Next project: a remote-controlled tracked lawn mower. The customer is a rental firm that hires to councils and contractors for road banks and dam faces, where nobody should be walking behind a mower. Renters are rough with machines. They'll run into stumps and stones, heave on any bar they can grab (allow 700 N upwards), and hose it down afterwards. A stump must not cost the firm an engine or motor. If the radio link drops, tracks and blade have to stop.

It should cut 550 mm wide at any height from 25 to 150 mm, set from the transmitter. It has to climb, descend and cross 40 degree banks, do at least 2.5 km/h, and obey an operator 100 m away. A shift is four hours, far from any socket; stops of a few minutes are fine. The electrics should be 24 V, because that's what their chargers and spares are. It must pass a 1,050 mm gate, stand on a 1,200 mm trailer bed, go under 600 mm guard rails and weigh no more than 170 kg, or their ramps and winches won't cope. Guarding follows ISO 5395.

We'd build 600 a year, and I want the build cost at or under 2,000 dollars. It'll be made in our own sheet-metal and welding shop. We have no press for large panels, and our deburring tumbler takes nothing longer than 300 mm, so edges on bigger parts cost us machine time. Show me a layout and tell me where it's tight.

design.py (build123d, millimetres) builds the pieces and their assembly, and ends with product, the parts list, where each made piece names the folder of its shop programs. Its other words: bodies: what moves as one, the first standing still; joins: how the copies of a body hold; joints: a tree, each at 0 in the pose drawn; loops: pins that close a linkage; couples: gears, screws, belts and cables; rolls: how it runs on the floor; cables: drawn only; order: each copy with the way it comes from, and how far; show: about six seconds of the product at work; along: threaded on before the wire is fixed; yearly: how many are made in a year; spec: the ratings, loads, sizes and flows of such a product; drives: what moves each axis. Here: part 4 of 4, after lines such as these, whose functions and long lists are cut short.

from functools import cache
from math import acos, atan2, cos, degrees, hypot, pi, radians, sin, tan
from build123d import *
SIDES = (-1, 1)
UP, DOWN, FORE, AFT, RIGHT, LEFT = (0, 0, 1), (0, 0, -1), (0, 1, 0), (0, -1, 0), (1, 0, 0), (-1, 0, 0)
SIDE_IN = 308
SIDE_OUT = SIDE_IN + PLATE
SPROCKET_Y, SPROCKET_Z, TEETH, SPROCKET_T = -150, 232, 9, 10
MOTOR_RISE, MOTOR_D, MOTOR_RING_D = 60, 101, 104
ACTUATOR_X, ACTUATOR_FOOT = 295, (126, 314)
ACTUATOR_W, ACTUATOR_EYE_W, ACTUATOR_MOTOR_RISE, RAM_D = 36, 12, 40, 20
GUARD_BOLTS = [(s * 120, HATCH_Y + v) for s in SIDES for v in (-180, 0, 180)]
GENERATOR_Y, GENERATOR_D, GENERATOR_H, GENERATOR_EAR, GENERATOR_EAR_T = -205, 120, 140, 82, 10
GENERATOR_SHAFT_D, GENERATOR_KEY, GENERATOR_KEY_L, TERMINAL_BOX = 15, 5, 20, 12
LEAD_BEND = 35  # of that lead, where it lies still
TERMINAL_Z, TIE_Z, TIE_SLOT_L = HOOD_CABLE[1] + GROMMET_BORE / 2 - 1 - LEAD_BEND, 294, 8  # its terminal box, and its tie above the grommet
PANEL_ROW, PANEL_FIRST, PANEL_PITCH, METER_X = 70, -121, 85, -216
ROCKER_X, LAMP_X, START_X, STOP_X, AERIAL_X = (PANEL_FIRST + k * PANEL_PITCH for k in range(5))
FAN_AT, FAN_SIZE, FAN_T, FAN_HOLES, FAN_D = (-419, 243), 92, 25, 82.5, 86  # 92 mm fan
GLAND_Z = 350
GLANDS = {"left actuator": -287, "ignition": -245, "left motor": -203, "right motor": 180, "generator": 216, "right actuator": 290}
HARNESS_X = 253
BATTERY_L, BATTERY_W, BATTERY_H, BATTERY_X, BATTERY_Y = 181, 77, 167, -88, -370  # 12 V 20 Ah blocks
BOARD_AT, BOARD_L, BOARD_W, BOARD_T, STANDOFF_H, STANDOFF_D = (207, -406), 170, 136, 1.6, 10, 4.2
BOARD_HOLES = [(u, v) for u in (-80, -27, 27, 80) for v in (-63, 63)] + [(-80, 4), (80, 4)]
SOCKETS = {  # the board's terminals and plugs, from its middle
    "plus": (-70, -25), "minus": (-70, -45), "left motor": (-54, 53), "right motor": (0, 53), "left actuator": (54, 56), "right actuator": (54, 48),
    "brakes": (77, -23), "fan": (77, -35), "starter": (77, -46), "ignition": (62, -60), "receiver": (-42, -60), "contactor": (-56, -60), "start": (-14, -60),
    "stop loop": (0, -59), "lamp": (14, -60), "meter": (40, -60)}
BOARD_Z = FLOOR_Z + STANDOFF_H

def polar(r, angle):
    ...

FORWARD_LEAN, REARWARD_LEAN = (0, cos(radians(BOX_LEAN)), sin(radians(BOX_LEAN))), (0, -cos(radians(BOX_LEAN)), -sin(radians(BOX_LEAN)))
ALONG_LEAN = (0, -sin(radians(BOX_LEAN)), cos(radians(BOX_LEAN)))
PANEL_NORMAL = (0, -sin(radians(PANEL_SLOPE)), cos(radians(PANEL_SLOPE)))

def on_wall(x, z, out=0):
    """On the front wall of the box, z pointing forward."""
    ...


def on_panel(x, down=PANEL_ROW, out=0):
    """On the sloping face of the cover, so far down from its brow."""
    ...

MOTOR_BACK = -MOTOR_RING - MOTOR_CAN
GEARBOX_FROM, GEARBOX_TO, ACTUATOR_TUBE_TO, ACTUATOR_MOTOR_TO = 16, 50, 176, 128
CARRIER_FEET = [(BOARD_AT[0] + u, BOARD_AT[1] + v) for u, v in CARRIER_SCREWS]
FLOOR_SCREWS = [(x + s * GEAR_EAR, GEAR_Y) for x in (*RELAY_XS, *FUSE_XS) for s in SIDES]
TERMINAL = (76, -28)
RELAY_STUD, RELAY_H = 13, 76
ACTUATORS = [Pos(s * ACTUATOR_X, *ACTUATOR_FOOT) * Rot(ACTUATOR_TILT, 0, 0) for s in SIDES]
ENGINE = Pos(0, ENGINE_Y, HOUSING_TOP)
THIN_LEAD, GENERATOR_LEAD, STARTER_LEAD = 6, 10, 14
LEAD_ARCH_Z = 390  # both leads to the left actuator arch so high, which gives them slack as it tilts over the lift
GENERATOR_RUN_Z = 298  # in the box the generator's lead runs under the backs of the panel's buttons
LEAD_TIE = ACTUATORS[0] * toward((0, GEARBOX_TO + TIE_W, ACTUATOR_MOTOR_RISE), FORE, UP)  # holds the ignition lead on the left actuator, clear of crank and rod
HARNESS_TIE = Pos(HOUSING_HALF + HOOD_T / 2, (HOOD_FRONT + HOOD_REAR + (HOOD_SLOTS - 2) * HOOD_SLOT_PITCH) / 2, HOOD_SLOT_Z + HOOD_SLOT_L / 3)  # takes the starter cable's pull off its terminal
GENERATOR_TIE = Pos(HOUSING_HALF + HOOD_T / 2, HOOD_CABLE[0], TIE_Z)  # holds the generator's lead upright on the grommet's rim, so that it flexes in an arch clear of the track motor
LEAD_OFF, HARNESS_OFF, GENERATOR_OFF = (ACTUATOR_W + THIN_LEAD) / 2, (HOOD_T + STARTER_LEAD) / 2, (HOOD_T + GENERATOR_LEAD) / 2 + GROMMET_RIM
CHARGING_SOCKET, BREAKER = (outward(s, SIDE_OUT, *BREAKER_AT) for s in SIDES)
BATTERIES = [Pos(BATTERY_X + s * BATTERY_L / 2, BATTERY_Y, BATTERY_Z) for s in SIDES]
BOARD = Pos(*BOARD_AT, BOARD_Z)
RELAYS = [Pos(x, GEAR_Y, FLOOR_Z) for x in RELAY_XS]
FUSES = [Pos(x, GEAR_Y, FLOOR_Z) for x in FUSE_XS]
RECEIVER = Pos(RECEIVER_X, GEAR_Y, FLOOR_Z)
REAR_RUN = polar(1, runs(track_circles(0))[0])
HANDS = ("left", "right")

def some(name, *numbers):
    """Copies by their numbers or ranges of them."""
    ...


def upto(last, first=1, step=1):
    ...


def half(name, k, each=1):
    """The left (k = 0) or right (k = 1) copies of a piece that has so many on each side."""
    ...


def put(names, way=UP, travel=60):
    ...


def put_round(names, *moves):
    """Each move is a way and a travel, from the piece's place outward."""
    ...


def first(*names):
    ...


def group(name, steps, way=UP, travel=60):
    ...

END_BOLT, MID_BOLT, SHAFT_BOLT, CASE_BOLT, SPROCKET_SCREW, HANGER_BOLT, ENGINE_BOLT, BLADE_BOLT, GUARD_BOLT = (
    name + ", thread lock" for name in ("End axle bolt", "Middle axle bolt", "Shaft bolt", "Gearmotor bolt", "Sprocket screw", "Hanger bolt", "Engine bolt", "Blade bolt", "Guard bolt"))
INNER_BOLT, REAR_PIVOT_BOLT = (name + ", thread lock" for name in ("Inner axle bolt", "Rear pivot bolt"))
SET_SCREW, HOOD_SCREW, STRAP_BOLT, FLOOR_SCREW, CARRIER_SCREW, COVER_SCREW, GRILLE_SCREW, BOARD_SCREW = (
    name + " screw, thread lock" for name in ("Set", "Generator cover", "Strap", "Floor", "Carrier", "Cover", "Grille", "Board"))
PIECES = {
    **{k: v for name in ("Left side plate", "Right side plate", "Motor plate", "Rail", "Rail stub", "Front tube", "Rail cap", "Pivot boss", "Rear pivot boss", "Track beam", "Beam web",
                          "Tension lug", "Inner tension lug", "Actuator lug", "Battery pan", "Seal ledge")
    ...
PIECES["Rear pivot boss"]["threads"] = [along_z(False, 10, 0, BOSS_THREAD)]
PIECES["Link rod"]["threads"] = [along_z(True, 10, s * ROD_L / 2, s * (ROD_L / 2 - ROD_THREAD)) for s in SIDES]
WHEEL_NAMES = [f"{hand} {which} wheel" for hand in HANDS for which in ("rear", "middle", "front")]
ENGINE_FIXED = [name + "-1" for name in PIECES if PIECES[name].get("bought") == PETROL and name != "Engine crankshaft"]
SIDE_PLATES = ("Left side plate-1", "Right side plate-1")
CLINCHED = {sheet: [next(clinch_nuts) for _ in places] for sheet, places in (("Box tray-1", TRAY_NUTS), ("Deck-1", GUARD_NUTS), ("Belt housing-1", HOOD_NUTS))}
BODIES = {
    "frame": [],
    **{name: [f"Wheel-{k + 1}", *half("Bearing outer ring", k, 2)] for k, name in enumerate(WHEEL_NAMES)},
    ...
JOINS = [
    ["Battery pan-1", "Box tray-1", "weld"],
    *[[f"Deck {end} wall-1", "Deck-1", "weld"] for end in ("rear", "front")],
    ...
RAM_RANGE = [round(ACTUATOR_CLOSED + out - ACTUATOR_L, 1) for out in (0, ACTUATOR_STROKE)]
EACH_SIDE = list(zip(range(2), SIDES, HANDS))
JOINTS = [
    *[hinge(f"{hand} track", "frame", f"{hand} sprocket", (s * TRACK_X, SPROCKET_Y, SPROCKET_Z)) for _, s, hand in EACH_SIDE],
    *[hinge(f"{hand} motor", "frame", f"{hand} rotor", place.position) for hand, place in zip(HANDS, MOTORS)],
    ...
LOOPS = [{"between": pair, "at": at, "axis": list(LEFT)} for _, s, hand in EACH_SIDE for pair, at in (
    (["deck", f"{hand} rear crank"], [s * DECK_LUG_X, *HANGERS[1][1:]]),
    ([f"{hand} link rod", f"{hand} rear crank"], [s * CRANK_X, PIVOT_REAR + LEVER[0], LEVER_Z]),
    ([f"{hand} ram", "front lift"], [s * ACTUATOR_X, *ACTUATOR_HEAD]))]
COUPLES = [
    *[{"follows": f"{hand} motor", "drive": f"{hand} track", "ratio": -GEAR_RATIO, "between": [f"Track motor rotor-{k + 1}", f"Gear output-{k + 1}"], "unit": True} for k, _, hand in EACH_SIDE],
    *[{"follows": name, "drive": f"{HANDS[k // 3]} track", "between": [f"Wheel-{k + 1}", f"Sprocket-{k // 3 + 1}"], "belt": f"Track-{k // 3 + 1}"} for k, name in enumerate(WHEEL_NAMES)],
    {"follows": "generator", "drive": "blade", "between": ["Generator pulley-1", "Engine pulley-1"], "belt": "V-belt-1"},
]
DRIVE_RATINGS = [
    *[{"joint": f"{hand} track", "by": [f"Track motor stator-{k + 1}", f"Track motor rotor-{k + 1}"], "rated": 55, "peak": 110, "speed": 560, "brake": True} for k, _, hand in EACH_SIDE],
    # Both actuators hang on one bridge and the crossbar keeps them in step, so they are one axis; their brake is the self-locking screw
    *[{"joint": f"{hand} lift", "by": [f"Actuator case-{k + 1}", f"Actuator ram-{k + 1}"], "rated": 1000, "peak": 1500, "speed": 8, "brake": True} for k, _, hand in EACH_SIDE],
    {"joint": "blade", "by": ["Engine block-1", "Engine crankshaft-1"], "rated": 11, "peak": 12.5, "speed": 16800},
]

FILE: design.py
def frame_steps():
    nuts = CLINCHED["Box tray-1"]
    steps = [first("Box tray-1"), put(nuts[:3], FORWARD_LEAN, 10), put(nuts[3:5], REARWARD_LEAN, 10), put(nuts[5:], DOWN, 10), put("Battery pan-1", UP, 260)]
    for k, s, hand in EACH_SIDE:
        caps, bosses, out, inboard = half("Rail cap", k, 3), [f"Pivot boss-{k + 1}", f"Rear pivot boss-{k + 1}"], (s, 0, 0), (-s, 0, 0)
        steps += group(f"{hand} side", [
            first(SIDE_PLATES[k]),
            *group(f"{hand} beam", [first(f"Track beam-{k + 1}"), put(half("Beam web", k, 2), DOWN, 80), put(half("Tension lug", k, 2), out, 30)], out),
            put([*half("Inner tension lug", k, 2), f"Motor plate-{k + 1}", f"Seal ledge-{k + 1}"], inboard, 30),
            *group(f"{hand} rail", [first(f"Rail-{k + 1}"), put(bosses, inboard, 45), put(caps[0], FORE, 20), put(caps[1], AFT, 20), put(half("Actuator lug", k, 2))], inboard),
            *group(f"{hand} stub", [first(f"Rail stub-{k + 1}"), put(caps[2], FORE, 20)], inboard)], out)
    return [*steps, put("Front tube-1", UP, 80)]


def track_steps(k, s, hand):
    out, inboard = (s, 0, 0), (-s, 0, 0)
    steps = [
        put([c for name in ("Gear case", "Gear output", "Track motor stator", "Track motor brake", "Track motor rotor") for c in half(name, k)], out, 260),
        put(half(CASE_BOLT, k, 4), inboard, 25),
        put(half("Sprocket key", k), (0, s, 0), 20),
        *group(f"{hand} sprocket set", [first(f"Sprocket hub-{k + 1}"), put(half("Sprocket", k), out, 20), put(half(SPROCKET_SCREW, k, 4), out, 30)], out, 90),
        put(half("Thick washer", k), out, 20), put(half(SHAFT_BOLT, k), out, 30)]
    for n in upto(3 * k + 3, 3 * k + 1):
        bearings = [[f"Bearing outer ring-{b}", f"Bearing inner ring-{b}"] for b in (2 * n - 1, 2 * n)]
        steps += group(WHEEL_NAMES[n - 1] + " set", [
            first(f"Wheel-{n}"), put(bearings[0], inboard, 20), put(f"Bearing spacer-{n}", out, 35), put(bearings[1], out, 20), put(f"Axle-{n}", inboard, 70),
            put(f"Axle shim-{n}", out, 30), put(f"Axle spacer-{n}", out, 30)], DOWN, 120)
    steps.append(put(half("Tension spacer", k, 2), out, 20))
    for face, way, bolt in ((2 * k, out, END_BOLT), (2 * k + 1, inboard, INNER_BOLT)):
        steps += [put(half("Axle washer", face), way, 20), put(half(MID_BOLT, face), way, 30)]
        for n, end in ((2 * face + 1, -1), (2 * face + 2, 1)):
            steps += [{"group": f"tensioner {n}", "steps": [first(f"Tension eye bolt-{n}"), put(f"Tension nut-{2 * n - 1}", (0, -end, 0), 45)]},
                      put_round([f"@tensioner {n}"], ((0, end, 0), 40), (way, 20)), put_round([f"Tension nut-{2 * n}"], ((0, -end, 0), 35), (way, 20))]
        steps.append(put(half(bolt, k, 2), way, 45))
    return [*steps, {"put": half("Track", k), "in_place": "wound"}]  # endless: levered on with the end wheels slid in, which are then set out and clamped


def lift_steps():
    bar = [first("Crossbar-1"), *[put(half(name, k), (s, 0, 0), 70) for name in ("Front crank", "Drop plate") for k, s, _ in EACH_SIDE]]
    bar += [put([f"Pivot bush-{2 * k + 1}", f"Tube plug-{k + 1}"], (s, 0, 0), 20) for k, s, _ in EACH_SIDE]
    deck = [first("Deck-1"), put("Deck rear wall-1", AFT, 20), put("Deck front wall-1", FORE, 20), put(some("Deck lug", upto(4))), put(CLINCHED["Deck-1"], UP, 10),
            put(some("Pivot bush", 5, 6), RIGHT, 20), put(some("Pivot bush", 7, 8), LEFT, 20),
            put("Curtain-1", FORE, 20), put("Curtain strip-1", FORE, 20), put(some("Curtain bolt", upto(4)), FORE, 25), put(some("Curtain nut", upto(4)), AFT, 15)]
    steps = [*group("mower deck", deck, DOWN, 260), *group("lift bar", bar, UP, 120)]
    for k, s, hand in EACH_SIDE:
        out, inboard = (s, 0, 0), (-s, 0, 0)
        steps += [
            *group(f"{hand} bell crank", [first(f"Rear crank-{k + 1}"), put(f"Pivot bush-{2 * k + 2}", inboard, 20)], UP, 160),
            put([*half("Pivot sleeve", k, 2), *half("Hanger sleeve", k, 2)], inboard, 20), put(half(HANGER_BOLT, k, 2), inboard, 30),
            put(half(REAR_PIVOT_BOLT, k), inboard, 65), put(half("Front pivot bolt", k), out, 80), put(half("Pivot nut", k), inboard, 25)]
    return steps


def linkage_steps(k, s, hand):
    out, clevises, nuts = (s, 0, 0), half("Clevis", k, 2), half("Jam nut", k, 2)
    return [
        *group(f"{hand} rod", [first(f"Link rod-{k + 1}"), put(nuts[0], FORE, 25), put(nuts[1], AFT, 25), put(clevises[0], FORE, 20), put(clevises[1], AFT, 20)], UP, 60),
        put([c for name in ("Actuator case", "Actuator motor", "Actuator ram") for c in half(name, k)], UP, 60),
        put([f"Lever pin-{k + 1}", f"Clevis pin-{k + 1}", f"Clevis pin-{k + 3}"], out, 65),
        put(some("E-clip", k + 1, k + 3, k + 5), UP, 20)]


def power_steps():
    generator = [first("Generator stator-1", "Generator rotor-1"), put("Generator key-1", RIGHT, 15), put("Generator pulley-1", DOWN, 40), put(SET_SCREW + "-1", LEFT, 20)]
    unit = [
        first("Belt housing-1"), put(CLINCHED["Belt housing-1"][:2], RIGHT, 10), put(CLINCHED["Belt housing-1"][2:], LEFT, 10),
        put([*ENGINE_FIXED, "Engine crankshaft-1"], UP, 90), put(some("Engine washer", 1, 2, 3), DOWN, 10), put(some(ENGINE_BOLT, 1, 2, 3), DOWN, 30),
        put("Crankshaft key-1", RIGHT, 15), put("Engine pulley-1", DOWN, 80),
        *group("generator set", generator, UP, 50), put(some("Generator bolt", 1, 2), DOWN, 35), put(some("Deck washer", 7, 8), UP, 20), put(some("Deck nut", 7, 8), UP, 20),
        {"put": ["V-belt-1"], "in_place": "wound"},  # endless: slipped on with the generator swung in, which is then swung out and clamped from above
        *group("generator hood", [first("Generator cover-1"), put("Grommet-1", RIGHT, 15), put("Warning label-1", UP, 10)], UP, 220),
        *[put(half(HOOD_SCREW, k, 2), (s, 0, 0), 20) for k, s, _ in EACH_SIDE]]
    return [
        *group("power unit", unit, UP, 340), put(some("Deck washer", upto(6)), UP, 10), put(some("Housing bolt", upto(6)), UP, 30), put(some("Deck nut", upto(6)), DOWN, 20),
        put("Belt guard-1", DOWN, 60), put(some(GUARD_BOLT, upto(len(GUARD_BOLTS))), DOWN, 20),
        *group("cutter hub", [first("Blade adapter-1"), put(some("Drive pin", 1, 2), DOWN, 20)], DOWN, 80),
        put("Blade-1", DOWN, 30), put("Blade washer-1", DOWN, 20), put(BLADE_BOLT + "-1", DOWN, 45)]

def box_steps():
    inside_panel = [-v for v in PANEL_NORMAL]
    board = [first("Board carrier-1"), put(some("Standoff", upto(len(BOARD_HOLES))), DOWN, 20), put("Thermal pad-1", UP, 15),
             put("Controller board-1", UP, 20), put(some(BOARD_SCREW, upto(len(BOARD_HOLES))), UP, 15)]
    cover = [
        first("Box cover-1"), put(["Battery meter-1", "Meter display-1"], PANEL_NORMAL, 30), put(["Main switch-1", "Main switch rocker-1"], PANEL_NORMAL, 35),
        put(["Power lamp-1", "Push button-1", "Stop button-1", "Aerial-1"], PANEL_NORMAL, 45), put(some("Panel nut", upto(4)), inside_panel, 40),
        put(some("Function label", upto(5)), PANEL_NORMAL, 10), put(["Caution label-1", *some("Brow label", 1, 2)], UP, 10), put("Instruction label-1", REARWARD_LEAN, 10)]
    return [
        *group("controller", board, ALONG_LEAN, 260), put([*some("Solenoid relay", 1, 2), "Fuse holder-1", "Generator fuse holder-1", "Radio receiver-1"], UP, 260),
        put([*some(CARRIER_SCREW, upto(len(CARRIER_FEET))), *some(FLOOR_SCREW, upto(len(FLOOR_SCREWS)))], UP, 20),
        put(["Fan grille-1", "Charging socket-1"], LEFT, 35), put(some(GRILLE_SCREW, upto(4)), LEFT, 25), put("Panel nut-6", RIGHT, 35),
        put(["Fan grille-2", "Breaker-1", "Function label-6"], RIGHT, 45), put(some("Fan screw", upto(4)), RIGHT, 50), put(["Fan-1", "Panel nut-5"], LEFT, 40), put(some("Fan nut", upto(4)), LEFT, 15),
        put([*some("Cable gland", upto(len(GLANDS))), "Harness gland-1"], FORWARD_LEAN, 20),
        put_round(some("Gland nut", 1, 2, 3), (REARWARD_LEAN, 15), (RIGHT, 30)), put_round([*some("Gland nut", 4, 5, 6), "Harness gland nut-1"], (REARWARD_LEAN, 15), (LEFT, 30)),
        put("Battery pad-1", UP, 30), put(some("Battery buffer", 1, 2), FORE, 10), put(some("Battery buffer", 3, 4), AFT, 10), put("Battery-1", UP, 260), put("Battery-2", UP, 260),
        *group("hold-down", [first("Battery strap-1"), put("Battery buffer-5", RIGHT, 10), put("Battery buffer-6", LEFT, 10)], UP, 260), put(some(STRAP_BOLT, 1, 2), UP, 20),
        put(some("Cover seal", 1, 2), PANEL_NORMAL, 20), *group("panel", cover, ALONG_LEAN, 280), put(some(COVER_SCREW, 1, 2, 3), REARWARD_LEAN, 20), put(some(COVER_SCREW, 4, 5), FORWARD_LEAN, 15)]


ORDER = [
    *frame_steps(),
    *[step for side in EACH_SIDE for step in track_steps(*side)],
    *lift_steps(),
    *[step for side in EACH_SIDE for step in linkage_steps(*side)],
    *box_steps(),
    *power_steps(),
    *[{"put": [tie], "in_place": "tied"} for tie in ("Lead tie-1", "Harness tie-1", "Generator lead tie-1")],
    put("Hang tag-1", (0, *REAR_RUN), 20),
    {"put": ["Tag string-1"], "in_place": "tied"},
]


def lead(d, *corners, bend=4, finish="black rubber"):
    """A cable that rounds its corners with a radius of so many diameters. A corner is a point on the frame, or (body, point)."""
    bodies = [c[0] if isinstance(c[0] if isinstance(c, tuple) else 0, str) else "frame" for c in corners]
    points = [Vector(c if body == "frame" else c[1]) for body, c in zip(bodies, corners)]
    legs = [b - a for a, b in zip(points, points[1:])]
    room = [leg.length * (0.95 if k in (0, len(legs) - 1) else 0.5) for k, leg in enumerate(legs)]
    marks = [(bodies[0], points[0], legs[0])]
    for k in range(1, len(legs)):
        cut = min(bend * d * tan(radians(legs[k - 1].get_angle(legs[k])) / 2), room[k - 1], room[k])
        marks += [(bodies[k], points[k] - legs[k - 1].normalized() * cut, legs[k - 1]), (bodies[k], points[k] + legs[k].normalized() * cut, legs[k])]
    marks.append((bodies[-1], points[-1], legs[-1]))
    marks = [mark for mark, after in zip(marks, [*marks[1:], None]) if after is None or (mark[1] - after[1]).length > 1]
    return {"d": d, "finish": finish, "through": [[body, [round(v, 1) for v in p], [round(v, 3) for v in way.normalized()]] for body, p, way in marks]}


def spot(place, x=0, y=0, z=0):
    return (place * Pos(x, y, z)).position


def rising(point, z):
    """A terminal, and the corner above it."""
    return [point, Vector(point.X, point.Y, z)]


def socket(name, z):
    return rising(spot(BOARD, *SOCKETS[name], BOARD_T), z)


def under_fan(name, z):
    """From a plug that stands under the fan, out sideways and up."""
    plug, corner = socket(name, BOARD_Z + 26)
    return [plug, corner, corner + (-16, 0, 0), Vector(corner.X - 16, corner.Y, z)]


def through_wall(x, inside, outside):
    return [spot(on_wall(x, GLAND_Z), z=-inside), spot(on_wall(x, GLAND_Z), z=outside)]


def stud(relay, s, z):
    return rising(spot(RELAYS[relay], s * RELAY_STUD, 0, RELAY_H), z)


def coil(relay, s, z):
    return rising(spot(RELAYS[relay], 0, s * RELAY_STUD, 68), z)


def fuse_stud(fuse, s, z):
    return rising(spot(FUSES[fuse], s * 15, 0, 32), z)


def terminal(battery, s):
    return spot(BATTERIES[battery], s * TERMINAL[0], TERMINAL[1], BATTERY_H - 2)


def behind_panel(x, depth, y, z):
    """From the back of a fitting down to a run along the rear of the box."""
    return [spot(on_panel(x), z=-depth), spot(on_panel(x), z=-depth - 14), Vector(x, y, z)]


RED_WIRE = "#b01818 rubber"
BREAKER_BACK = [spot(BREAKER, z=-36), spot(BREAKER, z=-52)]
SOCKET_BACK = [spot(CHARGING_SOCKET, z=-28), spot(CHARGING_SOCKET, z=-46)]
CAP_TOP = [Vector(s * (SIDE_OUT + MOTOR_BACK - 6), SPROCKET_Y, SPROCKET_Z + MOTOR_RISE) + Vector(0, *polar(MOTOR_RING_D / 2, 135)) for s in SIDES]
GENERATOR_RUN = [*through_wall(GLANDS["generator"], 75, 55), (260, -210, 395), (204, -167, 423),
                 *[("deck", spot(GENERATOR_TIE, GENERATOR_OFF, 0, z - TIE_Z)) for z in (391, TERMINAL_Z + 2 * LEAD_BEND, TERMINAL_Z)], ("deck", (GENERATOR_D / 2 + TERMINAL_BOX, GENERATOR_Y, TERMINAL_Z))]
STARTER_RUN = [*through_wall(HARNESS_X, 65, 55), (285, -180, 402), (160, -160, 404), *[("deck", spot(HARNESS_TIE, HARNESS_OFF, 0, up)) for up in (40, -50)], ("deck", (152, -62, 215))]  # each run: lead and return in one sheath

# Supply rails:
#   Battery, 24 V 20 Ah: two blocks in series, 125 A fuse, 16 mm2 leads. All returns meet at the board's minus stud.
#   Generator, 28 V 36 A: by 2 x 6 mm2 and its own 50 A fuse to the battery's side of the main fuse, so that it is never without the battery and can't feed the drives past a blown fuse.
#   Drive rail, 24 V, 66 A with all drives at their rating and 124 A at their peak: from the main fuse through the 200 A contactor (Solenoid relay-2) to the bridges, and to nothing else.
#   Breaker, 10 A, fed from the main fuse by 6 mm2: it guards the thin leads of the charging socket and the stop loop.
#   Stop loop, 24 V 3 A: from the breaker through main switch and stop button (normally closed, latching) to the board's 5 A fuse. It alone feeds the contactor's coil, both brakes,
#     the starter solenoid, ignition relay K1, the 12 V 0.5 A of the gate drivers and the 5 V 0.5 A of microcontroller and receiver; a diode keeps the drive rail from feeding it.
#     Either switch, a broken lead or a pulled plug thus cuts the drives, applies the brakes and earths the ignition, uphill or down. When it closes again, all stays off until it is commanded.
# Loads and inputs:
#   Track motors, 31 A rated and held to 60 A peak by the shunts of their bridges Q1 to Q8 and Q9 to Q16, less if a bridge's thermistor runs hot; by 2 x 4 mm2.
#   Their spring brakes, 0.5 A each: Q21, by two more cores of those cables.
#   Actuators, 2 A each: bridge Q17 to Q20, by 2 x 1 mm2; their limit switches are inside them.
#   Starter motor, 40 A: Solenoid relay-1, whose coil Q23 switches, by the harness, which also holds its return. Ignition stop: the closed contact of K1 earths the coil until Q24 pulls it in.
#   Contactor: Q25, once the bridges' capacitors have charged from the stop loop.
#   Fan: Q22. Lamp, meter, start button and receiver: plugs along the board's rear edge, by two- and three-core leads.
CABLES = [
    lead(7, *rising(terminal(0, -1), 352), *rising(terminal(1, 1), 352)[::-1]),
    lead(7, terminal(1, -1), terminal(1, -1) + (0, -34, 0), (-100, -432, 260), *fuse_stud(0, 1, 220)[::-1], finish=RED_WIRE),
    lead(7, terminal(0, 1), terminal(0, 1) + (0, -27, 0), (-102, -420, 245), *socket("minus", 245)[::-1]),
    lead(7, *fuse_stud(0, -1, 270), *stud(1, -1, 270)[::-1], finish=RED_WIRE),
    lead(7, *fuse_stud(0, -1, 254), *stud(0, 1, 254)[::-1], finish=RED_WIRE),
    lead(6, *fuse_stud(0, 1, 208), *fuse_stud(1, -1, 208)[::-1], finish=RED_WIRE),
    lead(7, *stud(1, 1, 262), *socket("plus", 262)[::-1], finish=RED_WIRE),
    lead(10, *socket("left motor", 345), *through_wall(GLANDS["left motor"], 52, 95), CAP_TOP[0]),
    lead(10, *socket("right motor", 250), *through_wall(GLANDS["right motor"], 48, 90), CAP_TOP[1]),
    lead(THIN_LEAD, *socket("left actuator", 366), (-250, -378, 366), *through_wall(GLANDS["left actuator"], 42, 75), *[(-298, y, LEAD_ARCH_Z) for y in (-140, -50)],
         (-ACTUATOR_X, 70, 366), ("left actuator", spot(ACTUATORS[0], 0, GEARBOX_FROM, 45)), bend=8),
    lead(THIN_LEAD, *socket("right actuator", 300), *through_wall(GLANDS["right actuator"], 42, 70), (308, -140, 358), (314, 40, 358),
         ("right actuator", spot(ACTUATORS[1], 40, 34, 44)), ("right actuator", spot(ACTUATORS[1], ACTUATOR_W / 2, 34, 40)), bend=8),
    lead(THIN_LEAD, *socket("ignition", 300), (255, -405, 378), (-200, -400, 378), *through_wall(GLANDS["ignition"], 50, 70), (-284, -110, LEAD_ARCH_Z),
         *[("left actuator", spot(LEAD_TIE, LEAD_OFF, 0, along)) for along in (-70, 28)], (-235, 180, 385), ("deck", (-208, 10, 342)), ("deck", spot(ENGINE, -128, -30, 142)), bend=10),
    lead(GENERATOR_LEAD, *fuse_stud(1, 1, GENERATOR_RUN_Z), (150, -420, GENERATOR_RUN_Z), *GENERATOR_RUN, bend=6),
    lead(5, *socket("minus", 310), *GENERATOR_RUN, bend=12),
    lead(STARTER_LEAD, *stud(0, -1, 284), (HARNESS_X, -440, 284), *STARTER_RUN, ("deck", spot(ENGINE, 122, -56, 60)), bend=6),
    lead(7, *socket("minus", 290), (HARNESS_X, -440, 290), *STARTER_RUN, ("deck", spot(ENGINE, 100, -50, 23)), bend=12),
    lead(4, *behind_panel(METER_X, 20, -484, 262), *socket("meter", 262)[::-1]),
    lead(6, *BREAKER_BACK, (250, -425, 278), *fuse_stud(0, -1, 278)[::-1], finish=RED_WIRE),
    lead(4, *behind_panel(ROCKER_X, 26, -468, 272), (235, -468, 272), (235, -420, 325), *BREAKER_BACK[::-1]),
    lead(4, *behind_panel(ROCKER_X, 26, -476, 296), *behind_panel(STOP_X, 34, -476, 296)[::-1]),
    lead(4, *behind_panel(STOP_X, 34, -466, 238), *socket("stop loop", 238)[::-1]),
    lead(4, *behind_panel(LAMP_X, 36, -478, 254), *socket("lamp", 254)[::-1]),
    lead(4, *behind_panel(START_X, 34, -472, 246), *socket("start", 246)[::-1]),
    lead(4, *SOCKET_BACK, (-230, -385, 364), (230, -385, 364), *BREAKER_BACK[::-1]),
    lead(4, *SOCKET_BACK, (-240, -428, 300), *socket("minus", 300)[::-1]),
    *[lead(3, *under_fan("starter", 232), (200, -482, 240), (-190, -482, 248), *coil(0, s, 248)[::-1]) for s in SIDES],
    *[lead(3, *socket("contactor", 240), *coil(1, s, 240)[::-1]) for s in SIDES],
    lead(3, *under_fan("brakes", 226), *socket("right motor", 226)[::-1]),
    lead(3, *under_fan("brakes", 220), *socket("left motor", 220)[::-1]),
    lead(3, *socket("fan", 190), (270, -432, 215), (SIDE_IN - FAN_T, FAN_AT[0], FAN_AT[1] - FAN_D / 2 - 1)),
    lead(5, *rising(spot(RECEIVER, 0, -16, 15), 205), *socket("receiver", 205)[::-1]),
    lead(3, *rising(spot(RECEIVER, 0, 18, 15), 230), *behind_panel(AERIAL_X, 20, -436, 280)[::-1]),
]

product = {
    "name": "Remote-controlled tracked lawn mower",
    "yearly": 600,
    "pieces": PIECES,
    "bodies": BODIES,
    "joins": JOINS,
    "joints": JOINTS,
    "loops": LOOPS,
    "couples": COUPLES,
    "drives": DRIVE_RATINGS,
    "rolls": {"along": list(FORE), "wheels": [[name, f"Wheel-{k + 1}"] for k, name in enumerate(WHEEL_NAMES) if "middle" not in name], "driven_by": "left rear wheel"},
    "cables": CABLES,
    "order": ORDER,
    "show": [
        {"move": {"left lift": RAM_RANGE[1], "right lift": RAM_RANGE[1]}, "seconds": 1},
        {"move": {"left lift": RAM_RANGE[0], "right lift": RAM_RANGE[0], "blade": 720}, "seconds": 1.5},
        {"move": {"left track": 360, "right track": 360, "blade": 2880}, "seconds": 2.5, "steady": True},
        {"move": {"left track": 180, "right track": 180, "left lift": 0, "right lift": 0, "blade": 3600}, "seconds": 1.5},
    ],
    "spec": {
        "size": [920, None, None], "grams": 145000, "volts": 24, "watts": 1300,
        "loads": [{"on": "Crossbar-1", "newtons": 700, "way": list(UP)}, {"joint": "blade", "newton_metres": 12.5}, *[{"joint": f"{hand} track", "newton_metres": 110} for hand in HANDS]]},
}
